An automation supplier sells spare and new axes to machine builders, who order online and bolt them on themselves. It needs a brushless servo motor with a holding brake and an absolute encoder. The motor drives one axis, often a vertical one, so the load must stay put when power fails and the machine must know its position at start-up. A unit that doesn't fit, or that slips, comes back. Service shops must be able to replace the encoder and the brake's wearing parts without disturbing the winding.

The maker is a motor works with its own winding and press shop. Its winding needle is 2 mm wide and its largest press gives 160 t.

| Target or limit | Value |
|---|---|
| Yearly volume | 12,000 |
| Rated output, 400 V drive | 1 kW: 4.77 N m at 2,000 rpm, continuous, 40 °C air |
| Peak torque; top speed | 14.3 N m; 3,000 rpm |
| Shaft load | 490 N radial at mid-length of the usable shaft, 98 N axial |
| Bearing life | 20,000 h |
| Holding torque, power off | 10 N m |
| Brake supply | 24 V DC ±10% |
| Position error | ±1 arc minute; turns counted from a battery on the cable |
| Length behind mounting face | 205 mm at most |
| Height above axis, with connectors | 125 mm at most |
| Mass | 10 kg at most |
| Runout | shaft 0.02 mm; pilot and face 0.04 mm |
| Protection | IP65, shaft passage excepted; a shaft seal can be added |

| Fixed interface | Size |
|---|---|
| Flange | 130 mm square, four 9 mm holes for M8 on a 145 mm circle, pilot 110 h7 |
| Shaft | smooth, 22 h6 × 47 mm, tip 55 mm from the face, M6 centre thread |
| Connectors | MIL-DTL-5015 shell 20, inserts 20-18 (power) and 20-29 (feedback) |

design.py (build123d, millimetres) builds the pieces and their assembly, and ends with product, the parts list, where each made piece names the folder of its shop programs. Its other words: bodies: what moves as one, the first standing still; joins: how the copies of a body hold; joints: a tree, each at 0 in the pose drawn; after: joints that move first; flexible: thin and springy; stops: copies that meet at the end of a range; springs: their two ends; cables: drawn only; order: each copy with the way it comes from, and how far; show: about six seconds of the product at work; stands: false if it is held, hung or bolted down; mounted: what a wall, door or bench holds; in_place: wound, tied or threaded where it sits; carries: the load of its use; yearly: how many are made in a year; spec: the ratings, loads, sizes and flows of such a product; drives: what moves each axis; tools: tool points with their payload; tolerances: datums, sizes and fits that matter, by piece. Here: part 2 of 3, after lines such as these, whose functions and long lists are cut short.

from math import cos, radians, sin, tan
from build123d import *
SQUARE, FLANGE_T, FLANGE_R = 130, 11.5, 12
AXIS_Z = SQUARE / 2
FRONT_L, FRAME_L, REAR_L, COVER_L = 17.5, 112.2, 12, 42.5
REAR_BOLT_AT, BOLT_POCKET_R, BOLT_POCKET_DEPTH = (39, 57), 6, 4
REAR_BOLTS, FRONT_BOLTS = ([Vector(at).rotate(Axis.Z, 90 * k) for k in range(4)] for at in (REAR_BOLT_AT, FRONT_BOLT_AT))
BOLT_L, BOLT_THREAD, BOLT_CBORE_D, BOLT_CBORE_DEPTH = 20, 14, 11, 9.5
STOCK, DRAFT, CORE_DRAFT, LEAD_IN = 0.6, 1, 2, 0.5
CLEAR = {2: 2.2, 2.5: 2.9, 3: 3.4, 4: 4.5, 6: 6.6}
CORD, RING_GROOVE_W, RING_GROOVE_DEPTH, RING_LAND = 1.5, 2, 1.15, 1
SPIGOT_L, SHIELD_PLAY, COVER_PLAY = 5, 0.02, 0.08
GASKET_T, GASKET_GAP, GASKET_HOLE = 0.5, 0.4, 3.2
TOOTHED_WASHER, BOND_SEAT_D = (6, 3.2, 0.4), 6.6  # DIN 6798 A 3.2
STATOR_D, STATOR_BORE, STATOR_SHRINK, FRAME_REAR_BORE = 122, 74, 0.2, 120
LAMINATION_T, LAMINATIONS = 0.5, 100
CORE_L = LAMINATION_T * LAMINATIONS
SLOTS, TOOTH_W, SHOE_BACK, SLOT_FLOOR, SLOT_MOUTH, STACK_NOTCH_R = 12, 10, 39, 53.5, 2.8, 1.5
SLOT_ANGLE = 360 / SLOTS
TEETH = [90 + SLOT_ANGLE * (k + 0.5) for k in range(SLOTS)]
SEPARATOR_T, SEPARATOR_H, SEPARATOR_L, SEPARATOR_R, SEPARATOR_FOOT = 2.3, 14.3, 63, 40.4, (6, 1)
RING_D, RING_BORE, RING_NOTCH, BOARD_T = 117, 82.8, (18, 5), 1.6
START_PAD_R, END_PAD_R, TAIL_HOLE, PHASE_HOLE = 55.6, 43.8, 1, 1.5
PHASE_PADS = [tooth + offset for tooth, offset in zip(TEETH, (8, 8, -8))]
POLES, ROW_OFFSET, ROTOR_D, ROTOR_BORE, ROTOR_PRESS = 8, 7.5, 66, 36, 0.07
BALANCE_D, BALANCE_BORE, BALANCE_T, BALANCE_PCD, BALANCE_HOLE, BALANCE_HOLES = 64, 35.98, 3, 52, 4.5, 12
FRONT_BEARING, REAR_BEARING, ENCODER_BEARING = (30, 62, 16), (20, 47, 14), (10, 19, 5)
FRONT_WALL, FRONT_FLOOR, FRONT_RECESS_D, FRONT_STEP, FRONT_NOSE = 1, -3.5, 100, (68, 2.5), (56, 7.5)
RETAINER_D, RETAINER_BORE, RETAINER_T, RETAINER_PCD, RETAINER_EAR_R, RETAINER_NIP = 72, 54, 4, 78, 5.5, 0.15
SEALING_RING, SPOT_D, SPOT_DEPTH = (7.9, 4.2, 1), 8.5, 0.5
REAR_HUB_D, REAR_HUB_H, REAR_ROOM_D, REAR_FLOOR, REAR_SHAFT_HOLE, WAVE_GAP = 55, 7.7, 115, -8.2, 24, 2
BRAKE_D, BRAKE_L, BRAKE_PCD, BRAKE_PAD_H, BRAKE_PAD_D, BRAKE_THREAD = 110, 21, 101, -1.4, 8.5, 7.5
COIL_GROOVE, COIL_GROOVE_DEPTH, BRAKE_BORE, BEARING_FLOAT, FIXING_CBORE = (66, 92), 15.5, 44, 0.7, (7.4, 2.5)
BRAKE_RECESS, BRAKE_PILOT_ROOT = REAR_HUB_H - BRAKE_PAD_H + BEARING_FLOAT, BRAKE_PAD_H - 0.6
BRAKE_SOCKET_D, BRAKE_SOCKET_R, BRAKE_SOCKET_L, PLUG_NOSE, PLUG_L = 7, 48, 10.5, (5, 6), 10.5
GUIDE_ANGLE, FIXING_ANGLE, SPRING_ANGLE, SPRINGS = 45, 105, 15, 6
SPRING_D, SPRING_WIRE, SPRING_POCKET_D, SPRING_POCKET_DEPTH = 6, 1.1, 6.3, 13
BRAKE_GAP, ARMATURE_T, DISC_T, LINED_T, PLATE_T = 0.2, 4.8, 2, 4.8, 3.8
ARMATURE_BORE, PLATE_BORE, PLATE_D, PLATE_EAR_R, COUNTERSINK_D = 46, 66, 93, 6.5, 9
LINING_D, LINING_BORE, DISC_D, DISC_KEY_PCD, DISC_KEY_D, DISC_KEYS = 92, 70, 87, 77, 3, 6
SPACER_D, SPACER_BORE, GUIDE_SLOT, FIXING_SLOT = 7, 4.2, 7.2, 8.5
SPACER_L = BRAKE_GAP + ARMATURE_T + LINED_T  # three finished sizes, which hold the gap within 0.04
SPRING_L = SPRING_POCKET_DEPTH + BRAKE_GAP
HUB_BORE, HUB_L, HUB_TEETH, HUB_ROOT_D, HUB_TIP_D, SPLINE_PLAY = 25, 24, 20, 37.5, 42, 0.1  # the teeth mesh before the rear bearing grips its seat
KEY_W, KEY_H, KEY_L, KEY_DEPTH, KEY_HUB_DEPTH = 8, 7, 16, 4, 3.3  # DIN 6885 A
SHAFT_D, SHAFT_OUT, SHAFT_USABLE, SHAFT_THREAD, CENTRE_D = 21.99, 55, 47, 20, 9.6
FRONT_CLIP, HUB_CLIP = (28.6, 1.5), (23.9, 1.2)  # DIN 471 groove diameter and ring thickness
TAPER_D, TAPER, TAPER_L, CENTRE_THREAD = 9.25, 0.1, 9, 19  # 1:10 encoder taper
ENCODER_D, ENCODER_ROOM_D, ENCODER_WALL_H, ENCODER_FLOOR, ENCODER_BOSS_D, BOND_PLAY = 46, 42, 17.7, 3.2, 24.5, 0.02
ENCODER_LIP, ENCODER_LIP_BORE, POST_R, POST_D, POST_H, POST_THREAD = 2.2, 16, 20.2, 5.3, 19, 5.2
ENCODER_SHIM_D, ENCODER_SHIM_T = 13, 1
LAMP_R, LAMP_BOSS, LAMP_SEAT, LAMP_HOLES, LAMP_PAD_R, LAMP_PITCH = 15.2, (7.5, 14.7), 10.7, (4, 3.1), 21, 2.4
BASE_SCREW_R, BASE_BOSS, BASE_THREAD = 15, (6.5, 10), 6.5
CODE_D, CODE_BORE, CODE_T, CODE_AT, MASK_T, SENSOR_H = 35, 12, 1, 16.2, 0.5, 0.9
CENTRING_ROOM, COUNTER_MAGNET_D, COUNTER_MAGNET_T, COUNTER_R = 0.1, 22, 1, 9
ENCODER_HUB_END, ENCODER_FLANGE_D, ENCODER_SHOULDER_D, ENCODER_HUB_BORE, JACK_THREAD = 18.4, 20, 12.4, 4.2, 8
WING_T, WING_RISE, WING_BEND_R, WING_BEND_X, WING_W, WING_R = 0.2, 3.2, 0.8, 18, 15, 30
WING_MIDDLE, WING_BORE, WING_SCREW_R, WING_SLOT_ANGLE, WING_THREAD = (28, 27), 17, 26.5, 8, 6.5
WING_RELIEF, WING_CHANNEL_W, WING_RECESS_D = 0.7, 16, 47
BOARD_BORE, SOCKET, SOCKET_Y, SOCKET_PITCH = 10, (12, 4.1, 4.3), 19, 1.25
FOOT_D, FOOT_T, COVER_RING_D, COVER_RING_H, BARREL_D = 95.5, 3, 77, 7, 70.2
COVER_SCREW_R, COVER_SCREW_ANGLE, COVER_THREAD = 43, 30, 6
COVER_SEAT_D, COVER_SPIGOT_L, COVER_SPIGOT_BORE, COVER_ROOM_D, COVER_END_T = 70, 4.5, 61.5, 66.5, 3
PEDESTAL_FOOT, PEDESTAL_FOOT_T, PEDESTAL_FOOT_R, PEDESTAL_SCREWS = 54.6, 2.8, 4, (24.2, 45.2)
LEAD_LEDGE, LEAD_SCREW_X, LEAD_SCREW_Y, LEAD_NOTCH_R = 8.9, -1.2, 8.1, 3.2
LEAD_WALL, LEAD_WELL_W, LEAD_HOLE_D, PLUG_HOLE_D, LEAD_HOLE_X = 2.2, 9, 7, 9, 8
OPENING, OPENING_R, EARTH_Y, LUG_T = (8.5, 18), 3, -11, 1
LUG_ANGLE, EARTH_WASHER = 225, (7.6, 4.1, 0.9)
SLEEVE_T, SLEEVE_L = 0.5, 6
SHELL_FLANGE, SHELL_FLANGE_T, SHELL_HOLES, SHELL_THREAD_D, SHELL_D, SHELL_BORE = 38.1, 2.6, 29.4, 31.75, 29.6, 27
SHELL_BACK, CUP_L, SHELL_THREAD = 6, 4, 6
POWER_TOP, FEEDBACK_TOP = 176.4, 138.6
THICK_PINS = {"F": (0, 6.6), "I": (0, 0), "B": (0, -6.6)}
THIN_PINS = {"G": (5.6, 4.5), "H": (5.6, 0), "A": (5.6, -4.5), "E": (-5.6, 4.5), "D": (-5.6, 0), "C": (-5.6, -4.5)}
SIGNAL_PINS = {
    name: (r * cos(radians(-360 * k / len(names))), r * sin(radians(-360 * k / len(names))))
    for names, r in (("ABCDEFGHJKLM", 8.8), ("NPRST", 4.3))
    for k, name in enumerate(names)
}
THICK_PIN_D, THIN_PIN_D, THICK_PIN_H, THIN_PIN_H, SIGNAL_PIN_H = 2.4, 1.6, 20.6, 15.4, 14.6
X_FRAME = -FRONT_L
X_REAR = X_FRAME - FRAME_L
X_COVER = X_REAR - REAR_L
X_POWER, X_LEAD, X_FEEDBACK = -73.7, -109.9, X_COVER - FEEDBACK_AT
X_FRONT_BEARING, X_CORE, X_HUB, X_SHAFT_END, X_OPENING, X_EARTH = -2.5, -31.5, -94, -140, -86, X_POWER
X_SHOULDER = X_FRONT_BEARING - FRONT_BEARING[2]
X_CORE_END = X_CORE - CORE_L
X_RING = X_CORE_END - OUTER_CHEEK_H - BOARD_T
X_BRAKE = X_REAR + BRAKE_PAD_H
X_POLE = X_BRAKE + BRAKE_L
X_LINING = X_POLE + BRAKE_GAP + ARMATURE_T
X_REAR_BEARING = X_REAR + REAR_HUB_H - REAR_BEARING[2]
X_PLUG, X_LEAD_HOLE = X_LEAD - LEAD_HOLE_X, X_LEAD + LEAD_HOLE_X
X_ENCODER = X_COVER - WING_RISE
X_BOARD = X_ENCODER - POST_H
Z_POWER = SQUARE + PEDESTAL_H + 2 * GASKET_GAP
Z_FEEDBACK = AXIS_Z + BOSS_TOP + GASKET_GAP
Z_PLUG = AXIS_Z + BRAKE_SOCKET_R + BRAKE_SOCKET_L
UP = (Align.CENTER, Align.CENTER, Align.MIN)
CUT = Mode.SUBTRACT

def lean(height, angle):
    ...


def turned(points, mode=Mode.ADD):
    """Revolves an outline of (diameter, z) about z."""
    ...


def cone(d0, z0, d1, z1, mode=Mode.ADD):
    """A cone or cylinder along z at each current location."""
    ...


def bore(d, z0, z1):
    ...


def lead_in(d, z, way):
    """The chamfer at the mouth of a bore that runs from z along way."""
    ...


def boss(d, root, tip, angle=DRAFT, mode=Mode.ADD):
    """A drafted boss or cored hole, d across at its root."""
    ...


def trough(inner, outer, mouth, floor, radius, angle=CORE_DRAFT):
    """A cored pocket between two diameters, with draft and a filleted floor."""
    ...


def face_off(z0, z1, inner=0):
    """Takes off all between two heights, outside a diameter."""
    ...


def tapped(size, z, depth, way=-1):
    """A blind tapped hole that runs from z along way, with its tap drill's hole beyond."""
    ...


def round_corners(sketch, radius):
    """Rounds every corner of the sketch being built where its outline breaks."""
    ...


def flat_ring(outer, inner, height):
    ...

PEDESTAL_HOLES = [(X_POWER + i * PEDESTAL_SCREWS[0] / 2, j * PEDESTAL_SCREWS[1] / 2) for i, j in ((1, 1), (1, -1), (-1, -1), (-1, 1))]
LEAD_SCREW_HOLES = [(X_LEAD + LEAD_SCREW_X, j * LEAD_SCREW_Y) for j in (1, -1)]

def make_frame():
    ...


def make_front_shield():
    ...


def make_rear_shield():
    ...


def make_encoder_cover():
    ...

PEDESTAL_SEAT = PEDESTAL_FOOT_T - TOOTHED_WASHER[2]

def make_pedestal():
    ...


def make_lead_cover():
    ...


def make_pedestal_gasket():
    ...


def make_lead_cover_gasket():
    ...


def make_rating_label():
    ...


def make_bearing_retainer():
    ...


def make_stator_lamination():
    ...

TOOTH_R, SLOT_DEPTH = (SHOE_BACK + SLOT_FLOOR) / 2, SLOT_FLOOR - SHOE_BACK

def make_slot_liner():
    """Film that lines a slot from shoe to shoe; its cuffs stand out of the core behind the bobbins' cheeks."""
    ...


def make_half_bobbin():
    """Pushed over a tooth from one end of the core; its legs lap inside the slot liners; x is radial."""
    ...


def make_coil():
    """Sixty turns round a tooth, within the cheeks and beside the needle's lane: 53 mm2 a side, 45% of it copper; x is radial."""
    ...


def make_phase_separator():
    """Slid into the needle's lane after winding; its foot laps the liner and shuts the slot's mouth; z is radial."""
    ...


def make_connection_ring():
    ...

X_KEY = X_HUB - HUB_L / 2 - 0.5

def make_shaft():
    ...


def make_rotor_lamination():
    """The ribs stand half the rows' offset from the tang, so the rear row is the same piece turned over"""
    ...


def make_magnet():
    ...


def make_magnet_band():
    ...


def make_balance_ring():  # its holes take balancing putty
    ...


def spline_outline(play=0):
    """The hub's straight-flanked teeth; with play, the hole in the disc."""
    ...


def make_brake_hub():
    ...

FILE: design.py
def make_brake_body():
    (inner, outer), floor = COIL_GROOVE, BRAKE_L - COIL_GROOVE_DEPTH
    with BuildPart() as part:
        turned([(BRAKE_BORE, 0), (BRAKE_D, 0), (BRAKE_D, BRAKE_L), (outer, BRAKE_L), (outer, floor), (inner, floor), (inner, BRAKE_L), (BRAKE_BORE, BRAKE_L)])
        bore(REAR_HUB_D, 0, BRAKE_RECESS)  # centres on the rear shield's hub, and leaves the bearing room to float
        lead_in(REAR_HUB_D, 0, 1)
        with PolarLocations(BRAKE_PCD / 2, SPRINGS, SPRING_ANGLE):
            bore(SPRING_POCKET_D, BRAKE_L, BRAKE_L - SPRING_POCKET_DEPTH)
        with PolarLocations(BRAKE_PCD / 2, 3, GUIDE_ANGLE):
            bore(4, 0, BRAKE_L)
        with PolarLocations(BRAKE_PCD / 2, 3, FIXING_ANGLE):
            bore(CLEAR[4], 0, BRAKE_L)
            bore(FIXING_CBORE[0], BRAKE_L, BRAKE_L - FIXING_CBORE[1])
        with Locations(Plane((0, 0, X_PLUG - X_BRAKE), z_dir=(0, 1, 0))):
            bore(BRAKE_SOCKET_D, COIL_GROOVE[1] / 2 - 1, BRAKE_D / 2)
    return part.part


def make_brake_coil():
    return flat_ring(COIL_GROOVE[1] - 0.2, COIL_GROOVE[0] + 0.2, COIL_GROOVE_DEPTH - 0.5)


def keyed_nose(d, z0, z1, mode):
    """The round nose of the brake's plug, with the flat that keys it."""
    with BuildSketch(Plane.XY.offset(z0)) as section:
        Circle(d / 2)
        with Locations((0.4 * d, 0)):
            Rectangle(d, d, align=(Align.MIN, Align.CENTER), mode=CUT)
    extrude(section.sketch, z1 - z0, mode=mode)


def make_brake_socket():
    with BuildPart() as part:
        cone(BRAKE_SOCKET_D, 0, BRAKE_SOCKET_D, BRAKE_SOCKET_L)
        keyed_nose(PLUG_NOSE[0], BRAKE_SOCKET_L - PLUG_NOSE[1], BRAKE_SOCKET_L, CUT)
    return part.part


def make_brake_plug():
    """A push fit in its socket; the lead cover stands close over it and keeps it in."""
    with BuildPart() as part:
        cone(BRAKE_SOCKET_D, 0, BRAKE_SOCKET_D, PLUG_L)
        chamfer(part.edges().sort_by(Axis.Z)[-1], LEAD_IN)
        keyed_nose(PLUG_NOSE[0] + 0.04, -PLUG_NOSE[1], 0, Mode.ADD)
    return part.part


def make_brake_spring():
    return flat_ring(SPRING_D, SPRING_D - 2 * SPRING_WIRE, SPRING_L)


def make_armature():
    with BuildPart() as part:
        with BuildSketch() as plan:
            Circle(BRAKE_D / 2)
            for width, angle in ((GUIDE_SLOT, GUIDE_ANGLE), (FIXING_SLOT, FIXING_ANGLE)):
                with PolarLocations(BRAKE_PCD / 2 + 5, 3, angle):
                    SlotCenterToCenter(10, width, mode=CUT)
            round_corners(plan, 2)
            Circle(ARMATURE_BORE / 2, mode=CUT)
        extrude(amount=ARMATURE_T)
    return part.part


def make_brake_disc():
    with BuildPart() as part:
        with BuildSketch():
            Circle(DISC_D / 2)
            add(spline_outline(SPLINE_PLAY), mode=CUT)
            with PolarLocations(DISC_KEY_PCD / 2, DISC_KEYS):  # the lining keys through these
                Circle(DISC_KEY_D / 2, mode=CUT)
        extrude(amount=DISC_T)
    return part.part


DISC_AT = (LINED_T - DISC_T) / 2


def make_brake_lining():
    """Moulded over the disc's rim and then faced on both sides, so no glue line enters the brake's gap."""
    with BuildPart() as part:
        add(flat_ring(LINING_D, LINING_BORE, LINED_T))
        with Locations((0, 0, DISC_AT)):
            add(make_brake_disc(), mode=CUT)
    return part.part


def make_brake_plate():
    with BuildPart() as part:
        with BuildSketch() as plan:
            Circle(PLATE_D / 2)
            with PolarLocations(BRAKE_PCD / 2, 3, GUIDE_ANGLE):
                Circle(PLATE_EAR_R)
            round_corners(plan, 4)
            Circle(PLATE_BORE / 2, mode=CUT)
        extrude(amount=PLATE_T)
        with Locations((0, 0, PLATE_T)), PolarLocations(BRAKE_PCD / 2, 3, GUIDE_ANGLE):
            CounterSinkHole(CLEAR[4] / 2, COUNTERSINK_D / 2, counter_sink_angle=90)
    return part.part


def make_brake_spacer():
    with BuildPart() as part:
        Cylinder(SPACER_D / 2, SPACER_L, align=UP)
        chamfer(part.edges().sort_by(Axis.Z)[-1], 0.3)
        bore(SPACER_BORE, 0, SPACER_L)
    return part.part


# ---------------------------------------------------------------- encoder

ENCODER_SEAT_D, ENCODER_SEAT_END = ENCODER_BEARING[1] + BOND_PLAY, ENCODER_LIP + 2 * ENCODER_BEARING[2] + ENCODER_SHIM_T


def encoder_housing_casting():
    floor = 1 - ENCODER_FLOOR
    with BuildPart() as part:
        boss(ENCODER_D, STOCK, -ENCODER_WALL_H)
        trough(ENCODER_BOSS_D, ENCODER_ROOM_D, -ENCODER_WALL_H, -ENCODER_FLOOR, 0.8)
        bore(ENCODER_BOSS_D + 4, -ENCODER_SEAT_END, -ENCODER_WALL_H)
        with PolarLocations(POST_R, 4, 45):
            boss(POST_D, floor, -POST_H - STOCK, 1.5)
        with PolarLocations(BASE_SCREW_R, 4, 45):
            boss(BASE_BOSS[0], floor, -BASE_BOSS[1], CORE_DRAFT)
        with Locations((0, -LAMP_R)):
            boss(LAMP_BOSS[0], floor, -LAMP_BOSS[1], CORE_DRAFT)
        boss(ENCODER_BEARING[1] - STOCK, -ENCODER_SEAT_END, -ENCODER_LIP - STOCK, CORE_DRAFT, CUT)
        boss(ENCODER_LIP_BORE, -ENCODER_LIP - STOCK, STOCK, CORE_DRAFT, CUT)
    return part.part


def make_encoder_housing():
    with BuildPart() as part:
        add(encoder_housing_casting())
        face_off(0, 1)
        face_off(-POST_H, -POST_H - 1)
        Box(ENCODER_D + 2, WING_CHANNEL_W, 2 * WING_RELIEF, mode=CUT)  # frees the spring plate's wings
        bore(ENCODER_SEAT_D, -ENCODER_SEAT_END, -ENCODER_LIP)
        lead_in(ENCODER_SEAT_D, -ENCODER_SEAT_END, 1)
        with PolarLocations(POST_R, 4, 45):
            tapped(2, -POST_H, POST_THREAD, 1)
        with PolarLocations(BASE_SCREW_R, 4, 45):
            tapped(2.5, 0, BASE_THREAD)
        with Locations((0, -LAMP_R)):
            CounterBoreHole(LAMP_HOLES[1] / 2, LAMP_HOLES[0] / 2, LAMP_SEAT)
    return part.part


TAPER_AT = X_SHAFT_END - X_ENCODER
# Outline of the encoder's hub (diameter, z), from each end to its flange
ENCODER_HUB_FRONT = [
    (TAPER_D - TAPER * TAPER_L - 0.6, TAPER_AT + TAPER_L), (TAPER_D - TAPER * (TAPER_L - 0.3), TAPER_AT + TAPER_L - 0.3),
    (TAPER_D + TAPER * 2, TAPER_AT - 2), (ENCODER_BEARING[0] - BOND_PLAY, TAPER_AT - 3),
    (ENCODER_BEARING[0] - BOND_PLAY, -ENCODER_SEAT_END), (ENCODER_SHOULDER_D, -ENCODER_SEAT_END),
    (ENCODER_SHOULDER_D, -ENCODER_SEAT_END - 1), (ENCODER_FLANGE_D, -ENCODER_SEAT_END - 1), (ENCODER_FLANGE_D, -CODE_AT),
]
# The spigot does not centre the code disc: it leaves room to push the disc until its tracks run true
CODE_SPIGOT_D = CODE_BORE - CENTRING_ROOM
ENCODER_HUB_REAR = [(CODE_SPIGOT_D - 0.6, -ENCODER_HUB_END), (CODE_SPIGOT_D, 0.3 - ENCODER_HUB_END), (CODE_SPIGOT_D, -CODE_AT)]


def make_encoder_hub():
    with BuildPart() as part:
        turned([(ENCODER_HUB_BORE, TAPER_AT + TAPER_L), *ENCODER_HUB_FRONT, *reversed(ENCODER_HUB_REAR), (ENCODER_HUB_BORE, -ENCODER_HUB_END)])
        bore(5, -ENCODER_HUB_END, JACK_THREAD - ENCODER_HUB_END)  # M5: a screw on a loose pin jacks the taper out
    return part.part


def wing_slots():
    """The arcs in which the encoder's zero is set."""
    with BuildSketch() as slots:
        for angle in (0, 180):
            with BuildLine(mode=Mode.PRIVATE):
                arc = CenterArc((0, 0), WING_SCREW_R, angle - WING_SLOT_ANGLE, 2 * WING_SLOT_ANGLE)
            SlotArc(arc.edge(), CLEAR[3] - 0.2)
    return slots.sketch


def make_spring_plate():
    """Stiff against turning, and 90 N/mm along the axis: 0.2 of heat growth and taper seating put 18 N on the bearings; its feet lie on z = 0."""
    inner, outer = WING_BEND_X - WING_T / 2, WING_BEND_X + WING_T / 2
    half = [(outer, WING_RISE), (outer, WING_T), (WING_R + 1, WING_T), (WING_R + 1, 0), (inner, 0), (inner, WING_RISE - WING_T)]
    with BuildPart() as part:
        with BuildSketch(Plane.XZ) as edge_on:
            Polygon(*half, *[(-x, z) for x, z in reversed(half)], align=None)
            for levels, radius in (((0, WING_RISE), WING_BEND_R + WING_T), ((WING_T, WING_RISE - WING_T), WING_BEND_R)):
                fillet([v for v in edge_on.vertices() if abs(abs(v.X) - WING_BEND_X) < WING_T and min(abs(v.Y - z) for z in levels) < 1e-6], radius)
        extrude(amount=WING_W / 2, both=True)
        cone(2 * WING_R, 0, 2 * WING_R, WING_RISE, Mode.INTERSECT)
        with BuildSketch(Plane.XY.offset(WING_RISE)):
            RectangleRounded(*WING_MIDDLE, 3)
        extrude(amount=-WING_T)
        Hole(WING_BORE / 2)
        with PolarLocations(BASE_SCREW_R, 4, 45):
            Hole(CLEAR[2.5] / 2)
        extrude(wing_slots(), 1, both=True, mode=CUT)
    return part.part


def make_encoder_board():
    """Its underside looks at the code disc."""
    with BuildPart() as part:
        add(flat_ring(ENCODER_D, BOARD_BORE, BOARD_T))
        with PolarLocations(POST_R, 4, 45):
            Hole(CLEAR[2] / 2)
    return part.part


def make_code_disc():
    with BuildPart() as part:
        add(flat_ring(CODE_D, CODE_BORE, CODE_T))
        chamfer(part.edges().filter_by(GeomType.CIRCLE), 0.15)
    return part.part


def make_block(length, width, height):
    with BuildPart() as part:
        Box(length, width, height, align=UP)
    return part.part


def make_encoder_lamp():
    with BuildPart() as part:
        Cylinder(1.5, 5.16, align=UP)
        fillet(part.edges().sort_by(Axis.Z)[-1], 1.45)
        Cylinder(1.9, 1, align=UP)
        with Locations((0, 0, -4)):
            Box(3, 0.5, 4, align=UP)
    return part.part


def make_encoder_socket():
    with BuildPart() as part:
        Box(*SOCKET, align=UP)
        with Locations((0, 1, 0.6)):
            Box(SOCKET[0] - 2, SOCKET[1], SOCKET[2] - 1.3, align=UP, mode=CUT)
    return part.part


def make_encoder_plug():
    with BuildPart() as part:
        with Locations((0, 2, 0.6)):
            Box(SOCKET[0] - 2, SOCKET[1] + 2, SOCKET[2] - 1.3, align=UP)
    return part.part


# ---------------------------------------------------------------- standard parts

def make_receptacle(height, pins):
    """Shell with its insert; the flange's underside is z = 0, and the key stands toward +x."""
    with BuildPart() as part:
        with BuildSketch():
            RectangleRounded(SHELL_FLANGE, SHELL_FLANGE, 4)
        extrude(amount=SHELL_FLANGE_T)
        fillet(part.edges().group_by(Axis.Z)[-1], 0.5)
        with GridLocations(SHELL_HOLES, SHELL_HOLES, 2, 2):
            Hole(GASKET_HOLE / 2)
        start = SHELL_FLANGE_T + 2.5
        turned([
            (0, -SHELL_BACK), (SHELL_BORE - 1, -SHELL_BACK), (SHELL_BORE - 1, 0), (SHELL_D, 0), (SHELL_D, start), (SHELL_THREAD_D, start + 1),
            (SHELL_THREAD_D, height - 2.2), (SHELL_D, height - 1.2), (SHELL_D, height - 0.3), (SHELL_D - 0.6, height),
            (SHELL_BORE + 0.4, height), (SHELL_BORE, height - 0.2), (SHELL_BORE, SHELL_FLANGE_T), (0, SHELL_FLANGE_T),
        ])
        with Locations((SHELL_BORE / 2 - 0.4, 0, SHELL_FLANGE_T)):
            Box(1.8, 2, height - SHELL_FLANGE_T - 0.8, align=UP)
        for d, places in pins:
            with Locations(*places):
                bore(d, -SHELL_BACK, SHELL_FLANGE_T)
    return part.part


def make_pin(d, height):
    with BuildPart() as part:
        cone(d, -SHELL_BACK - CUP_L, d, height)
        fillet(part.edges().sort_by(Axis.Z)[-1], 0.45 * d)
    return part.part


def make_receptacle_gasket():
    with BuildPart() as part:
        with BuildSketch():
            RectangleRounded(SHELL_FLANGE, SHELL_FLANGE, 4)
            Circle(SHELL_D / 2, mode=CUT)
            with GridLocations(SHELL_HOLES, SHELL_HOLES, 2, 2):
                Circle(GASKET_HOLE / 2, mode=CUT)
        extrude(amount=GASKET_T)
    return part.part


def make_earth_lug():
    with BuildPart() as part:
        with BuildSketch():
            Circle(4)
            Rectangle(10, 2.4, align=(Align.MAX, Align.CENTER))
            Circle(2.15, mode=CUT)
        extrude(amount=LUG_T)
        with Locations((-7.5, 0, 1.8)):
            Cylinder(1.6, 5, rotation=(0, 90, 0))
    return part.part


def make_cap_screw(d, length):
    """ISO 4762."""
    head, key = {4: (7, 3), 6: (10, 5)}[d]
    with BuildPart() as part:
        turned([(0, -length), (0.8 * d, -length), (d, 0.1 * d - length), (d, 0), (head, 0), (head, 0.9 * d), (0.9 * head, d), (0, d)])
        with BuildSketch(Plane.XY.offset(d)):
            RegularPolygon(key / 2, 6, major_radius=False)
        extrude(amount=-0.55 * d, mode=CUT)
    return part.part


def make_countersunk_screw(d, length):
    """ISO 10642."""
    head = 2.24 * d
    with BuildPart() as part:
        turned([(0, -length), (0.8 * d, -length), (d, 0.1 * d - length), (d, (d - head) / 2), (head, 0), (0, 0)])
        with BuildSketch():
            RegularPolygon(0.31 * d, 6, major_radius=False)
        extrude(amount=-0.4 * d, mode=CUT)
    return part.part


def make_pan_screw(d, length):
    """ISO 7045."""
    head, height = {2: (4, 1.6), 2.5: (5, 2.1), 3: (5.6, 2.4), 4: (8, 3.1)}[d]
    with BuildPart() as part:
        turned([(0, -length), (0.76 * d, -length), (d, 0.12 * d - length), (d, 0), (head, 0), (head, height), (0, height)])
        fillet(part.edges().filter_by(GeomType.CIRCLE).sort_by(Axis.Z)[-1], 0.55 * height)
        with Locations((0, 0, 0.4 * height)):
            Box(0.9 * d, 0.2 * d, height, align=UP, mode=CUT)
            Box(0.2 * d, 0.9 * d, height, align=UP, mode=CUT)
    return part.part


def make_bearing_ring(size, outer):
    """The inner ring, or the outer ring with the balls and seals."""
    d, outside, width = size
    split = d + 0.32 * (outside - d)
    with BuildPart() as part:
        add(flat_ring(outside, split + 0.6, width) if outer else flat_ring(split, d, width))
        chamfer(part.edges().filter_by(GeomType.CIRCLE).group_by(SortBy.RADIUS)[-1 if outer else 0], 0.3)
    return part.part


def make_circlip(groove, thickness):
    """DIN 471."""
    with BuildPart() as part:
        with BuildSketch():
            with Locations((0, 0.7)):
                Circle(groove / 2 + 2.5)
            with PolarLocations(groove / 2 + 2.5, 2, -101, 44):
                Circle(2.4)
                Circle(1, mode=CUT)
            Circle(groove / 2, mode=CUT)
            Rectangle(1.6, groove, align=(Align.CENTER, Align.MAX), mode=CUT)
        extrude(amount=thickness)
    return part.part


def make_opening_sleeve():
    with BuildPart() as part:
        with BuildSketch():
            RectangleRounded(*OPENING, OPENING_R)
            offset(amount=-SLEEVE_T, mode=CUT)
        extrude(amount=SLEEVE_L)
    return part.part


def make_key():
    with BuildPart() as part:
        with BuildSketch():
            SlotOverall(KEY_L, KEY_W)
        extrude(amount=KEY_H)
        chamfer(part.edges().filter_by(Plane.XY), 0.3)
    return part.part


def make_wave_washer(outer, inner, thickness, waves, gap):
    """Drawn 0.2 into the bearing that it preloads."""
    steps, swing = 8 * waves, (gap + 0.2 - thickness) / 2
    rims = [
        Edge.make_spline([Vector(r, 0, swing * (1 + cos(radians(waves * 360 * k / steps)))).rotate(Axis.Z, 360 * k / steps) for k in range(steps)], periodic=True)
        for r in (inner / 2, outer / 2)
    ]
    with BuildPart() as part:
        add(Solid.extrude(Face.make_surface_from_curves(*rims), (0, 0, thickness)))
    return part.part


def make_o_ring(seat):
    with BuildPart() as part:
        Torus((seat - CORD) / 2, CORD / 2)
    return part.part


# ---------------------------------------------------------------- places and wiring

def on_axis(x, angle=0, radius=0):
    """On the motor's axis at x, or off it by a radius at an angle from +y toward +z."""
    return Location(Plane((x, 0, AXIS_Z), (0, 1, 0), (1, 0, 0))) * Rot(0, 0, angle) * Pos(radius, 0, 0)


def point(x, angle, radius):
    return on_axis(x, angle, radius).position


def thirds(start):
    return [start + 120 * k for k in range(3)]


REARWARD = Rot(0, 180, 0)
EARTH = Location((X_EARTH, EARTH_Y, SQUARE), LUG_ANGLE)
SHELL_SCREWS = [(i * SHELL_HOLES / 2, j * SHELL_HOLES / 2) for i in (1, -1) for j in (1, -1)]
SPRING_ANGLES = [SPRING_ANGLE + 360 / SPRINGS * k for k in range(SPRINGS)]


def wire(d, finish, *corners):
    """A wire along straight runs, bent at a little over three diameters at each corner."""
    corners = [Vector(c) for c in corners]
    runs = [(b - a).normalized() for a, b in zip(corners, corners[1:])]
    stations = [(corners[0], runs[0])]
    for corner, before, after in zip(corners[1:], runs, runs[1:]):
        reach = lean(3.1 * d, before.get_angle(after) / 2)
        stations += [(corner - before * reach, before), (corner + after * reach, after)]
    stations.append((corners[-1], runs[-1]))
    return {"d": d, "finish": finish, "through": [["stator", list(at), list(way)] for at, way in stations]}


def power_cup(name, below=0):
    x, y = {**THICK_PINS, **THIN_PINS}[name]
    return Vector(X_POWER + x, y, Z_POWER - SHELL_BACK - CUP_L - below)


def phase_lead(name, finish, layer, *by):
    """From the connection ring, in a bight behind it that lets the receptacle lift for soldering, and up through the frame to a thick pin."""
    angle, behind, y = PHASE_PADS[layer], X_RING - 5.7 - 1.9 * layer, power_cup(name).Y
    arc = [point(behind, a, START_PAD_R) for a in (angle, *by)]
    return wire(
        1.7, finish, point(X_RING, angle, START_PAD_R), *arc, (behind, y, AXIS_Z + START_PAD_R),
        (X_OPENING - 2.8, y, AXIS_Z + START_PAD_R), (X_OPENING + 2.2, y, SQUARE + 3), power_cup(name, 4), power_cup(name),
    )


def earth_lead():
    """Laid round the pedestal's well, so that the receptacle tips aside for the earth screw."""
    cup = power_cup("E")
    return wire(
        1.7, "green plastic", *[(EARTH * Pos(-run, 0, 1.8)).position for run in (10, 17)],
        (X_POWER + 7, 12, SQUARE + 3), (X_POWER - 6.5, 14, SQUARE + 6), cup - (0, 0, 5.8), cup,
    )


def brake_wires(name, side):
    """The coil's tail to its socket, and the lead from the plug down into the frame, along its roof and up to a thin pin."""
    y, top, roof = side * 1.1, Z_PLUG + PLUG_L, SQUARE - SLEEVE_L - 0.9
    return [
        wire(0.4, "copper", (X_PLUG, y, AXIS_Z + COIL_GROOVE[1] / 2 - 0.15), (X_PLUG, y, AXIS_Z + BRAKE_SOCKET_R)),
        wire(
            1.3, "yellow plastic", (X_PLUG, y, top), (X_PLUG, y, top + 4.2), (X_LEAD_HOLE - 1, y, top + 4.2), (X_LEAD_HOLE - 1, y, roof),
            (X_RING - 2, side * 3.3, roof), (X_OPENING - 1, side * 3.3, roof), (X_OPENING + 3, side * 3.3, SQUARE + 3),
            (X_POWER + 1, side * 2.8, SQUARE + 8.5), power_cup(name, 4), power_cup(name),
        ),
    ]


HARNESS = {"D": "brown", "C": "orange", "B": "blue", "A": "white", "R": "black", "S": "red", "L": "green"}


def harness_wire(way, name):
    """With a loop behind the board, so that the cover comes off before the plug does."""
    x, y = SIGNAL_PINS[name]
    plug = Vector(X_BOARD - BOARD_T - 2.1, (way - 3) * SOCKET_PITCH, AXIS_Z + SOCKET_Y + SOCKET[1] / 2 + 3)
    cup = Vector(X_FEEDBACK + x, y, Z_FEEDBACK - SHELL_BACK - CUP_L)
    loop = [plug + (-back, 0, up) for back, up in ((0, 3), (6, 3), (6, -35), (12, -35), (12, 4.5))]
    return wire(0.8, f"{HARNESS[name]} plastic", plug, *loop, cup - (0, 0, 2.5), cup)


def lamp_wire(side, finish):
    y, front, rear, outside = side * LAMP_PITCH / 2, X_ENCODER + 2, X_BOARD - BOARD_T - 3, AXIS_Z - ENCODER_D / 2 - 2.5
    return wire(
        0.6, finish, (X_ENCODER - LAMP_SEAT + 5, y, AXIS_Z - LAMP_R), (front, y, AXIS_Z - LAMP_R), (front, y, outside), (rear, y, outside),
        (rear, y, AXIS_Z - LAMP_PAD_R), (X_BOARD - BOARD_T, y, AXIS_Z - LAMP_PAD_R),
    )


def copies(name, count, first=1):
    return [f"{name}-{k}" for k in range(first, first + count)]


def put(names, way, travel):
    return {"put": [names] if isinstance(names, str) else names, "from": way, "travel": travel}


FRONT, REAR, TOP = [1, 0, 0], [-1, 0, 0], [0, 0, 1]

if __name__ == "__main__":
    stator_lamination, rotor_lamination, half_bobbin = make_stator_lamination(), make_rotor_lamination(), make_half_bobbin()
    coil, separator, magnet, balance_ring = make_coil(), make_phase_separator(), make_magnet(), make_balance_ring()
    spring, spacer, liner, gasket = make_brake_spring(), make_brake_spacer(), make_slot_liner(), make_receptacle_gasket()

    thick_pin, thin_pin, signal_pin = make_pin(THICK_PIN_D, THICK_PIN_H), make_pin(THIN_PIN_D, THIN_PIN_H), make_pin(THIN_PIN_D, SIGNAL_PIN_H)
    m6x20, m4x20, m4x25 = make_cap_screw(6, BOLT_L), make_countersunk_screw(4, 20), make_cap_screw(4, 25)
    m3x6, m3x8, m3x14, m25x6, m2x6 = (make_pan_screw(*size) for size in ((3, 6), (3, 8), (3, 14), (2.5, 6), (2, 6)))
    small_inner, small_outer = make_bearing_ring(ENCODER_BEARING, False), make_bearing_ring(ENCODER_BEARING, True)
    power, feedback = Pos(X_POWER, 0, Z_POWER), Pos(X_FEEDBACK, 0, Z_FEEDBACK)
    row, middle = LAMINATIONS // 2, X_CORE - CORE_L / 2
    layers = [X_CORE_END + k * LAMINATION_T for k in range(LAMINATIONS)]
    toothed_washer, sealing_ring = flat_ring(*TOOTHED_WASHER), flat_ring(*SEALING_RING)
    small_bearings = [on_axis(X_ENCODER - at) for at in (ENCODER_LIP + ENCODER_BEARING[2], ENCODER_SEAT_END)]
    between_bearings = small_bearings[0] * Pos(0, 0, -ENCODER_SHIM_T)
    socket = on_axis(X_BOARD - BOARD_T) * REARWARD * Pos(0, SOCKET_Y)

    assembly = Compound(children=[
        on_axis(X_FRAME) * make_frame(),  # Frame-1
        on_axis(0) * make_front_shield(),  # Front shield-1
        on_axis(X_REAR) * make_rear_shield(),  # Rear shield-1
        on_axis(X_COVER) * make_encoder_cover(),  # Encoder cover-1
        Pos(X_POWER, 0, SQUARE + GASKET_GAP) * make_pedestal(),  # Pedestal-1
        Pos(X_LEAD, 0, SQUARE + GASKET_GAP) * make_lead_cover(),  # Lead cover-1
        Pos(X_POWER, 0, SQUARE) * make_pedestal_gasket(),  # Pedestal gasket-1
        Pos(X_LEAD, 0, SQUARE) * make_lead_cover_gasket(),  # Lead cover gasket-1
        Location((X_FRAME - FRAME_L / 2, SQUARE / 2, AXIS_Z), (-90, 0, 0)) * make_rating_label(),  # Rating label-1
        on_axis(X_FRAME - RING_LAND - RING_GROOVE_W / 2) * make_o_ring(STATOR_D),  # Front O-ring-1
        on_axis(X_REAR + RING_LAND + RING_GROOVE_W / 2) * make_o_ring(FRAME_REAR_BORE),  # Rear O-ring-1
        on_axis(X_COVER - RING_LAND - RING_GROOVE_W / 2) * make_o_ring(COVER_SEAT_D),  # Cover O-ring-1
        *[on_axis(-BOLT_CBORE_DEPTH) * Pos(at) * m6x20 for at in FRONT_BOLTS],  # Shield screw
        *[on_axis(X_COVER + BOLT_POCKET_DEPTH) * Pos(at) * REARWARD * m6x20 for at in REAR_BOLTS],  # Shield screw
        *[on_axis(X_COVER - FOOT_T, a, COVER_SCREW_R) * REARWARD * m3x8 for a in thirds(COVER_SCREW_ANGLE)],  # Cover screw
        *[Pos(x, y, SQUARE + GASKET_GAP + PEDESTAL_FOOT_T) * m3x8 for x, y in PEDESTAL_HOLES],  # Pedestal screw
        *[Pos(x, y, SQUARE + GASKET_GAP + LEAD_LEDGE) * m3x14 for x, y in LEAD_SCREW_HOLES],  # Lead cover screw

        *[on_axis(x) * stator_lamination for x in layers],  # Stator lamination
        *[on_axis(middle, a + SLOT_ANGLE / 2) * liner for a in TEETH],  # Slot liner
        *[on_axis(X_CORE, a, TOOTH_R) * half_bobbin for a in TEETH],  # Half bobbin
        *[on_axis(X_CORE_END, a, TOOTH_R) * Rot(180, 0, 0) * half_bobbin for a in TEETH],  # Half bobbin
        *[on_axis(middle, a, TOOTH_R) * coil for a in TEETH],  # Stator coil
        *[on_axis(middle, a + SLOT_ANGLE / 2, SEPARATOR_R) * Rot(0, 90, 0) * separator for a in TEETH],  # Phase separator
        on_axis(X_RING) * make_connection_ring(),  # Connection ring-1

        on_axis(0) * make_shaft(),  # Shaft-1
        *[on_axis(X_CORE - (k + 1) * LAMINATION_T) * rotor_lamination for k in range(row)],  # Rotor lamination
        *[on_axis(middle - k * LAMINATION_T) * REARWARD * rotor_lamination for k in range(row)],  # Rotor lamination
        *[on_axis(middle, 360 / POLES * (k + 0.5) + ROW_OFFSET / 2) * magnet for k in range(POLES)],  # Rotor magnet
        *[on_axis(X_CORE_END, 360 / POLES * (k + 0.5) - ROW_OFFSET / 2) * magnet for k in range(POLES)],  # Rotor magnet
        on_axis(X_CORE_END) * make_magnet_band(),  # Magnet band-1
        *[on_axis(x) * balance_ring for x in (X_CORE, X_CORE_END - BALANCE_T)],  # Balance ring
        on_axis(X_SHOULDER) * make_bearing_ring(FRONT_BEARING, False),  # Front bearing inner ring-1
        on_axis(X_SHOULDER) * make_bearing_ring(FRONT_BEARING, True),  # Front bearing outer ring-1
        on_axis(X_FRONT_BEARING) * make_circlip(*FRONT_CLIP),  # Bearing circlip-1
        on_axis(X_SHOULDER - RETAINER_T) * make_bearing_retainer(),  # Bearing retainer-1
        *[on_axis(FRONT_WALL - SPOT_DEPTH, a, RETAINER_PCD / 2) * sealing_ring for a in thirds(90)],  # Sealing ring
        *[on_axis(FRONT_WALL - SPOT_DEPTH + SEALING_RING[2], a, RETAINER_PCD / 2) * m4x25 for a in thirds(90)],  # Retainer screw
        on_axis(X_REAR_BEARING) * make_bearing_ring(REAR_BEARING, False),  # Rear bearing inner ring-1
        on_axis(X_REAR_BEARING) * make_bearing_ring(REAR_BEARING, True),  # Rear bearing outer ring-1
        on_axis(X_REAR_BEARING - WAVE_GAP) * make_wave_washer(46, 39, 0.45, 4, WAVE_GAP),  # Wave washer-1

        on_axis(X_KEY, 90, HUB_BORE / 2 - KEY_DEPTH) * Rot(0, 90, 0) * make_key(),  # Brake key-1
        on_axis(X_HUB - HUB_L) * make_brake_hub(),  # Brake hub-1
        on_axis(X_HUB - HUB_L - HUB_CLIP[1]) * make_circlip(*HUB_CLIP),  # Hub circlip-1
        on_axis(X_BRAKE) * make_brake_body(),  # Brake body-1
        on_axis(X_POLE - COIL_GROOVE_DEPTH) * make_brake_coil(),  # Brake coil-1
        Pos(X_PLUG, 0, AXIS_Z + BRAKE_SOCKET_R) * make_brake_socket(),  # Brake socket-1
        *[on_axis(X_POLE - SPRING_POCKET_DEPTH, a, BRAKE_PCD / 2) * spring for a in SPRING_ANGLES],  # Brake spring
        on_axis(X_POLE + BRAKE_GAP) * make_armature(),  # Armature-1
        on_axis(X_LINING + DISC_AT) * make_brake_disc(),  # Brake disc-1
        on_axis(X_LINING) * make_brake_lining(),  # Brake lining-1
        on_axis(X_POLE + SPACER_L) * make_brake_plate(),  # Brake plate-1
        *[on_axis(X_POLE, a, BRAKE_PCD / 2) * spacer for a in thirds(GUIDE_ANGLE)],  # Brake spacer
        *[on_axis(X_POLE + SPACER_L + PLATE_T, a, BRAKE_PCD / 2) * m4x20 for a in thirds(GUIDE_ANGLE)],  # Brake plate screw
        *[on_axis(X_POLE - FIXING_CBORE[1], a, BRAKE_PCD / 2) * m4x25 for a in thirds(FIXING_ANGLE)],  # Brake screw

        on_axis(X_ENCODER) * make_encoder_housing(),  # Encoder housing-1
        on_axis(X_ENCODER) * make_encoder_hub(),  # Encoder hub-1
        *[place * small_inner for place in small_bearings],  # Encoder bearing inner ring
        *[place * small_outer for place in small_bearings],  # Encoder bearing outer ring
        between_bearings * flat_ring(ENCODER_SHIM_D, ENCODER_BEARING[0], ENCODER_SHIM_T),  # Encoder shim-1
        between_bearings * make_wave_washer(18.6, 15.5, 0.25, 3, ENCODER_SHIM_T),  # Encoder wave washer-1
        on_axis(X_ENCODER - CODE_AT - CODE_T) * make_code_disc(),  # Code disc-1
        on_axis(X_ENCODER - CODE_AT - CODE_T - COUNTER_MAGNET_T) * flat_ring(COUNTER_MAGNET_D, CODE_BORE, COUNTER_MAGNET_T),  # Counter magnet-1
        on_axis(X_ENCODER - LAMP_SEAT + 1) * REARWARD * Pos(0, -LAMP_R) * make_encoder_lamp(),  # Encoder lamp-1
        on_axis(X_BOARD + SENSOR_H, -90, LAMP_R) * make_block(4, 4, MASK_T),  # Encoder mask-1
        on_axis(X_BOARD, -90, LAMP_R) * make_block(5, 5, SENSOR_H),  # Photo sensor-1
        on_axis(X_BOARD) * REARWARD * make_encoder_board(),  # Encoder board-1
        socket * make_encoder_socket(),  # Encoder socket-1
        socket * make_encoder_plug(),  # Encoder plug-1
        on_axis(X_COVER) * REARWARD * make_spring_plate(),  # Spring plate-1
        *[on_axis(X_BOARD - BOARD_T, 45 + 90 * k, POST_R) * REARWARD * m2x6 for k in range(4)],  # Board screw
        *[on_axis(X_ENCODER + WING_T, 45 + 90 * k, BASE_SCREW_R) * m25x6 for k in range(4)],  # Encoder base screw
        *[on_axis(X_COVER - WING_T, a, WING_SCREW_R) * REARWARD * m3x6 for a in (0, 180)],  # Spring plate screw
        on_axis(X_ENCODER - ENCODER_HUB_END) * REARWARD * make_cap_screw(4, 40),  # Encoder centre screw-1

        power * make_receptacle(POWER_TOP - Z_POWER, [(THICK_PIN_D, THICK_PINS.values()), (THIN_PIN_D, THIN_PINS.values())]),  # Power receptacle-1
        feedback * make_receptacle(FEEDBACK_TOP - Z_FEEDBACK, [(THIN_PIN_D, SIGNAL_PINS.values())]),  # Feedback receptacle-1
        *[power * Pos(*at) * thick_pin for at in THICK_PINS.values()],  # Phase pin
        *[power * Pos(*at) * thin_pin for at in THIN_PINS.values()],  # Auxiliary pin
        *[feedback * Pos(*at) * signal_pin for at in SIGNAL_PINS.values()],  # Signal pin
        *[place * Pos(0, 0, -GASKET_GAP) * gasket for place in (power, feedback)],  # Receptacle gasket
        *[place * Pos(x, y, SHELL_FLANGE_T + TOOTHED_WASHER[2]) * m3x8 for place in (power, feedback) for x, y in SHELL_SCREWS],  # Receptacle screw
        *[Pos(x, y, SQUARE + GASKET_GAP + PEDESTAL_SEAT) * toothed_washer for x, y in PEDESTAL_HOLES],  # Toothed washer
        *[place * Pos(x, y, SHELL_FLANGE_T) * toothed_washer for place in (power, feedback) for x, y in SHELL_SCREWS],  # Toothed washer
        Pos(X_PLUG, 0, Z_PLUG) * make_brake_plug(),  # Brake plug-1
        Pos(X_OPENING, 0, SQUARE - SLEEVE_L) * make_opening_sleeve(),  # Opening sleeve-1
        Pos(X_LEAD_HOLE, 0, SQUARE - SLEEVE_L) * flat_ring(LEAD_HOLE_D, LEAD_HOLE_D - 2 * SLEEVE_T, SLEEVE_L),  # Hole sleeve-1
        EARTH * make_earth_lug(),  # Earth lug-1
        EARTH * Pos(0, 0, LUG_T) * flat_ring(*EARTH_WASHER),  # Earth washer-1
        EARTH * Pos(0, 0, LUG_T + EARTH_WASHER[2]) * make_pan_screw(4, 6),  # Earth screw-1
    ])

STATOR_STACK, ROTOR_STACK = copies("Stator lamination", LAMINATIONS), copies("Rotor lamination", LAMINATIONS)
SPIGOT_LANDS = (RING_LAND / 2, (RING_LAND + RING_GROOVE_W + SPIGOT_L) / 2)  # on each side of the O-ring's groove
BLACK = "#232323 paint"
POWER_RECEPTACLE = "receptacle MS3102A20-18P, 9 contacts, 500 V, 23 A on the thick pins, shell plated in conductive black"
FEEDBACK_RECEPTACLE = "receptacle MS3102A20-29P, 17 contacts, shell plated in conductive black"
ENCODER_CONNECTOR = "connector JST GH, 7 ways, keyed, with latch"

product = {
    "name": "Brushless servo motor, 130 mm flange, 1 kW, with brake and absolute encoder",
    "yearly": 12000,
    "pieces": {
        "Frame": {"folder": "frame", "material": "aluminium 6063-T6", "finish": BLACK},
        "Front shield": {"folder": "front_shield", "material": "aluminium A380", "finish": BLACK},
        "Rear shield": {"folder": "rear_shield", "material": "aluminium A380", "finish": BLACK},
        "Encoder cover": {"folder": "encoder_cover", "material": "aluminium A380", "finish": BLACK},
        "Pedestal": {"folder": "pedestal", "material": "aluminium A380", "finish": BLACK},
        "Lead cover": {"folder": "lead_cover", "material": "aluminium A380", "finish": BLACK},
        "Pedestal gasket": {"folder": "pedestal_gasket", "material": "rubber NBR", "finish": "black rubber"},
        "Lead cover gasket": {"folder": "lead_cover_gasket", "material": "rubber NBR", "finish": "black rubber"},
        "Rating label": {"folder": "rating_label", "material": "PET", "finish": "light grey plastic"},
        "Bearing retainer": {"folder": "bearing_retainer", "material": "steel C45", "finish": "zinc steel"},
        # The strip of both laminations is bought with its insulating and bonding varnish on
        "Stator lamination": {"folder": "stator_lamination", "material": "electrical steel M400-50A", "finish": "steel"},
        "Rotor lamination": {"folder": "rotor_lamination", "material": "electrical steel M400-50A", "finish": "steel"},
        "Half bobbin": {"folder": "half_bobbin", "material": "PBT-GF30 V0", "finish": "#e6e0cc plastic"},
        "Slot liner": {"folder": "slot_liner", "material": "PET", "finish": "white plastic"},
        "Phase separator": {"folder": "phase_separator", "material": "PBT-GF30 V0", "finish": "#e6e0cc plastic"},
        "Connection ring": {"folder": "connection_ring", "material": "FR4", "finish": "green plastic"},
        "Shaft": {"folder": "shaft", "material": "steel C45", "finish": "steel"},
        "Balance ring": {"folder": "balance_ring", "material": "aluminium 5052-H32", "finish": "aluminium"},
        "Brake hub": {"folder": "brake_hub", "material": "sintered steel", "finish": "steel"},
        "Brake body": {"folder": "brake_body", "material": "sintered steel", "finish": "steel"},  # soft magnetic iron
        "Brake spring": {"folder": "brake_spring", "material": "spring steel", "finish": "steel"},  # 18 long when free, 18 N/mm; 78 to 94 N at 13.2
        "Armature": {"folder": "armature", "material": "mild steel S235", "finish": "steel"},
        "Brake disc": {"folder": "brake_disc", "material": "steel C45", "finish": "steel"},
        "Brake lining": {"folder": "brake_lining", "material": "bakelite", "finish": "#4a3b2c plastic"},  # brake-grade phenolic compound, friction 0.4
        "Brake plate": {"folder": "brake_plate", "material": "mild steel S235", "finish": "steel"},
        "Brake spacer": {"folder": "brake_spacer", "material": "stainless steel 303", "finish": "stainless steel"},
        "Encoder housing": {"folder": "encoder_housing", "material": "aluminium A380", "finish": "aluminium"},
        "Encoder hub": {"folder": "encoder_hub", "material": "aluminium 7075-T6", "finish": "aluminium"},
        "Spring plate": {"folder": "spring_plate", "material": "stainless spring steel 301", "finish": "stainless steel"},
        "Encoder board": {"folder": "encoder_board", "material": "FR4", "finish": "green plastic"},
        # The wire and the tape are bought; the maker winds these coils and the band
        "Stator coil": {"bought": "enamelled copper wire 0.71, class H, 60 turns", "material": "copper", "finish": "copper", "grams": 32},
        "Rotor magnet": {"bought": "arc magnet NdFeB N38UH, 25 x 25 x 3, nickel plated", "finish": "nickel", "grams": 11.3},
        "Magnet band": {"bought": "glass fibre banding tape with epoxy, 0.3 thick", "finish": "#c9b877 plastic", "grams": 6},
        "Brake coil": {"bought": "solenoid coil 24 V 19 W, 880 turns of enamelled copper wire 0.4", "material": "copper", "finish": "copper", "grams": 255},
        "Hole sleeve": {"bought": "silicone cable sleeve 7 x 6 x 6", "material": "silicone", "finish": "white rubber", "grams": 0.1},
        "Opening sleeve": {"bought": "silicone cable sleeve 15 x 14 x 6", "material": "silicone", "finish": "white rubber", "grams": 0.2},
        "Sealing ring": {"bought": "sealing washer DIN 7603 A 4 x 8", "material": "copper", "finish": "copper", "grams": 0.3},
        "Front bearing inner ring": {"bought": "ball bearing 6206-2RS, 30 x 62 x 16", "material": "bearing steel 100Cr6", "finish": "steel", "grams": 60},
        "Front bearing outer ring": {"bought": "ball bearing 6206-2RS, 30 x 62 x 16", "material": "bearing steel 100Cr6", "finish": "steel", "grams": 140},
        "Rear bearing inner ring": {"bought": "BEARING 6204"},
        "Rear bearing outer ring": {"bought": "BEARING 6204"},
        "Encoder bearing inner ring": {"bought": "BEARING 6800"},
        "Encoder bearing outer ring": {"bought": "BEARING 6800"},
        "Wave washer": {"bought": "wave spring washer 46 x 39 x 0.45, free height 3.2, 130 N at 2", "material": "spring steel", "finish": "blackened steel", "grams": 1.5, "flexible": True},
        "Encoder wave washer": {"bought": "wave spring washer 18.6 x 15.5 x 0.25, free height 1.5, 20 N at 1", "material": "spring steel", "finish": "blackened steel", "grams": 0.2, "flexible": True},
        "Encoder shim": {"bought": "precision shim ring 10 x 13 x 1", "material": "stainless steel 304", "finish": "stainless steel", "grams": 0.4},
        "Bearing circlip": {"bought": "circlip DIN 471 30 x 1.5", "material": "spring steel", "finish": "blackened steel", "grams": 3.3, "flexible": True},
        "Hub circlip": {"bought": "circlip DIN 471 25 x 1.2", "material": "spring steel", "finish": "blackened steel", "grams": 1.9, "flexible": True},
        "Brake key": {"bought": "parallel key DIN 6885 A 8 x 7 x 16", "material": "steel C45", "finish": "steel", "grams": 6},
        "Code disc": {"bought": "glass code disc 35 x 12 x 1, three chrome tracks", "material": "glass", "finish": "clear", "grams": 2},
        "Counter magnet": {"bought": "ring magnet, bonded NdFeB, 22 x 12 x 1, 12 poles on its face", "finish": "dark grey plastic", "grams": 1.6},
        "Encoder mask": {"bought": "glass reticle 4 x 4 x 0.5", "material": "glass", "finish": "clear", "grams": 0.02},
        "Encoder lamp": {"bought": "LED 3", "finish": "clear"},
        "Photo sensor": {"bought": "nonius photodiode array, optoQFN32, 5 V, with standby input", "finish": "black plastic", "grams": 0.1},
        "Encoder socket": {"bought": ENCODER_CONNECTOR, "finish": "#e6e0cc plastic", "grams": 0.3},
        "Encoder plug": {"bought": ENCODER_CONNECTOR, "finish": "white plastic", "grams": 0.3},
        "Brake socket": {"bought": "round socket 7, 2 ways, keyed, 3 A, 150 C", "finish": "black plastic", "grams": 0.5},
        "Brake plug": {"bought": "round push-in plug 7, 2 ways, keyed, 3 A, 150 C", "finish": "white plastic", "grams": 0.7},
        "Power receptacle": {"bought": POWER_RECEPTACLE, "finish": BLACK, "grams": 28},
        "Phase pin": {"bought": POWER_RECEPTACLE, "material": "brass C360", "finish": "nickel", "grams": 1.2},
        "Auxiliary pin": {"bought": POWER_RECEPTACLE, "material": "brass C360", "finish": "nickel", "grams": 0.4},
        "Feedback receptacle": {"bought": FEEDBACK_RECEPTACLE, "finish": BLACK, "grams": 29},
        "Signal pin": {"bought": FEEDBACK_RECEPTACLE, "material": "brass C360", "finish": "nickel", "grams": 0.4},
        "Receptacle gasket": {"bought": "flange gasket for MS3102 shell 20", "material": "rubber NBR", "finish": "black rubber", "grams": 0.5},
        "Earth lug": {"bought": "crimp ring terminal M4, tinned", "material": "copper", "finish": "tin", "grams": 0.8},
        "Front O-ring": {"bought": "ORING 119x1.5"},
        "Rear O-ring": {"bought": "ORING 117x1.5"},
        "Cover O-ring": {"bought": "ORING 67x1.5"},
        # The screws that carry earth are plated and go in dry, on lock washers; all others take threadlocker, which also seals the lead cover's through threads
        "Shield screw": {"bought": "ISO4762 M6x20", "finish": "blackened steel"},
        "Retainer screw": {"bought": "ISO4762 M4x25", "finish": "blackened steel"},
        "Brake plate screw": {"bought": "ISO10642 M4x20"},
        "Brake screw": {"bought": "ISO4762 M4x25"},
        "Encoder centre screw": {"bought": "ISO4762 M4x40"},
        "Cover screw": {"bought": "ISO7045 M3x8", "finish": "blackened steel"},
        "Pedestal screw": {"bought": "ISO7045 M3x8", "finish": "blackened steel"},
        "Receptacle screw": {"bought": "ISO7045 M3x8", "finish": "blackened steel"},
        "Lead cover screw": {"bought": "ISO7045 M3x14", "finish": "blackened steel"},
        "Spring plate screw": {"bought": "ISO7045 M3x6"},
        "Encoder base screw": {"bought": "ISO7045 M2.5x6"},
        "Board screw": {"bought": "ISO7045 M2x6"},
        "Earth screw": {"bought": "ISO7045 M4x6"},
        "Toothed washer": {"bought": "serrated lock washer DIN 6798 A 3.2, black zinc-nickel, captive on its screw", "material": "spring steel", "finish": "blackened steel", "grams": 0.05},
        "Earth washer": {"bought": "lock washer DIN 127 B 4", "material": "spring steel", "finish": "zinc steel", "grams": 0.2},
    },
    "bodies": {
        "stator": ["Frame-1"],
        "rotor": [
            "Shaft-1", *ROTOR_STACK, *copies("Rotor magnet", 2 * POLES), "Magnet band-1", *copies("Balance ring", 2),
            "Front bearing inner ring-1", "Rear bearing inner ring-1", "Bearing circlip-1", "Brake key-1", "Brake hub-1", "Hub circlip-1",
            "Encoder hub-1", *copies("Encoder bearing inner ring", 2), "Encoder shim-1", "Code disc-1", "Counter magnet-1", "Encoder centre screw-1",
        ],
        "armature": ["Armature-1"],
        "brake disc": ["Brake disc-1", "Brake lining-1"],
    },
    "joins": [
        # The stacks are baked into one by their bonding varnish; the frame is shrunk on the stator's, and the rotor's is pressed on warm and keyed by its tangs
        *[[a, b, "glue"] for stack in (STATOR_STACK, ROTOR_STACK) for a, b in zip(stack, stack[1:])],
        *[[name, "Frame-1", "press"] for name in STATOR_STACK],
        *[[name, "Shaft-1", "press"] for name in ROTOR_STACK + copies("Balance ring", 2)],
        # Impregnating resin bonds the wound stator
        *[[name, STATOR_STACK[LAMINATIONS // 2], "glue"] for name in copies("Slot liner", SLOTS)],
        *[[name, STATOR_STACK[-1], "glue"] for name in copies("Half bobbin", SLOTS)],
        *[[name, STATOR_STACK[0], "glue"] for name in copies("Half bobbin", SLOTS, SLOTS + 1)],
        *[[f"Stator coil-{k}", f"Half bobbin-{k}", "glue"] for k in range(1, SLOTS + 1)],
        *[[f"Phase separator-{k}", f"Stator coil-{k}", "glue"] for k in range(1, SLOTS + 1)],
        *[["Connection ring-1", name, "glue"] for name in copies("Half bobbin", SLOTS, SLOTS + 1)],
        *[[name, ROTOR_STACK[LAMINATIONS // 4 + k // POLES * LAMINATIONS // 2], "glue"] for k, name in enumerate(copies("Rotor magnet", 2 * POLES))],
        *[["Magnet band-1", name, "glue"] for name in copies("Rotor magnet", 2 * POLES)],
        ["Front bearing inner ring-1", "Shaft-1", "press"],
        ["Rear bearing inner ring-1", "Shaft-1", "press"],
        *[[name, "Brake body-1", "glue"] for name in ("Brake coil-1", "Brake socket-1")],  # potted together
        ["Brake plug-1", "Brake socket-1", "press"],
        ["Brake lining-1", "Brake disc-1", "overmould"],
        # The encoder's thin bearings are bonded while the wave washer spreads their outer rings, which leaves them no play
        *[[name, "Encoder hub-1", "glue"] for name in copies("Encoder bearing inner ring", 2)],
        *[[name, "Encoder housing-1", "glue"] for name in copies("Encoder bearing outer ring", 2)],
        ["Code disc-1", "Encoder hub-1", "glue"],
        ["Counter magnet-1", "Encoder hub-1", "glue"],
        ["Encoder lamp-1", "Encoder housing-1", "glue"],
        ["Encoder mask-1", "Photo sensor-1", "glue"],
        ["Photo sensor-1", "Encoder board-1", "solder"],
        ["Encoder socket-1", "Encoder board-1", "solder"],
        *[[name, "Frame-1", "glue"] for name in ("Opening sleeve-1", "Hole sleeve-1")],  # with silicone
        ["Rating label-1", "Frame-1", "glue"],
    ],
    "joints": [
        {"name": "brake release", "type": "slide", "on": "stator", "moves": "armature", "at": [X_POLE + BRAKE_GAP, 0, AXIS_Z], "axis": REAR, "range": [0, BRAKE_GAP]},
        {"name": "shaft", "type": "hinge", "on": "stator", "moves": "rotor", "at": [X_FRONT_BEARING - FRONT_BEARING[2] / 2, 0, AXIS_Z], "axis": FRONT, "after": {"brake release": BRAKE_GAP}},
        {"name": "disc float", "type": "slide", "on": "rotor", "moves": "brake disc", "at": [X_LINING + DISC_AT, 0, AXIS_Z], "axis": REAR, "range": [0, BRAKE_GAP],
         "after": {"brake release": BRAKE_GAP}},
    ],
    "stops": [
        {"joint": "brake release", "at": 0, "between": ["Armature-1", "Brake lining-1"]},
        {"joint": "brake release", "at": BRAKE_GAP, "between": ["Armature-1", "Brake body-1"]},
        {"joint": "disc float", "at": 0, "between": ["Brake lining-1", "Brake plate-1"]},
        {"joint": "disc float", "at": BRAKE_GAP, "between": ["Brake lining-1", "Armature-1"]},
    ],
    # Six springs of 86 N on two faces of 41 mean radius hold 16.8 N m at a friction of 0.4, and 11.8 at 0.28;
    # the coil gives 705 ampere-turns cold and 430 at 140 C and 21.6 V, which lift the armature across 0.4: twice the new gap
    "springs": [
        {"copy": name, "from": ["stator", list(point(X_POLE - SPRING_POCKET_DEPTH, a, BRAKE_PCD / 2))], "to": ["armature", list(point(X_POLE + BRAKE_GAP, a, BRAKE_PCD / 2))]}
        for name, a in zip(copies("Brake spring", SPRINGS), SPRING_ANGLES)
    ],
    # 240 turns a phase round 0.7 mWb (1.5 T in the teeth), with four pole pairs, give 1.42 N m an ampere cold and 1.35 warm: 3.5 A rated, 10.6 A peak; 3000 rpm at most
    "drives": [{"joint": "shaft", "by": ["Stator coil-1", "Rotor magnet-3"], "rated": 4.77, "peak": 14.3, "speed": 18000, "brake": True}],
    "tools": [{"on": "Shaft-1", "at": [SHAFT_OUT - SHAFT_USABLE / 2, 0, AXIS_Z], "payload_kg": 50}],
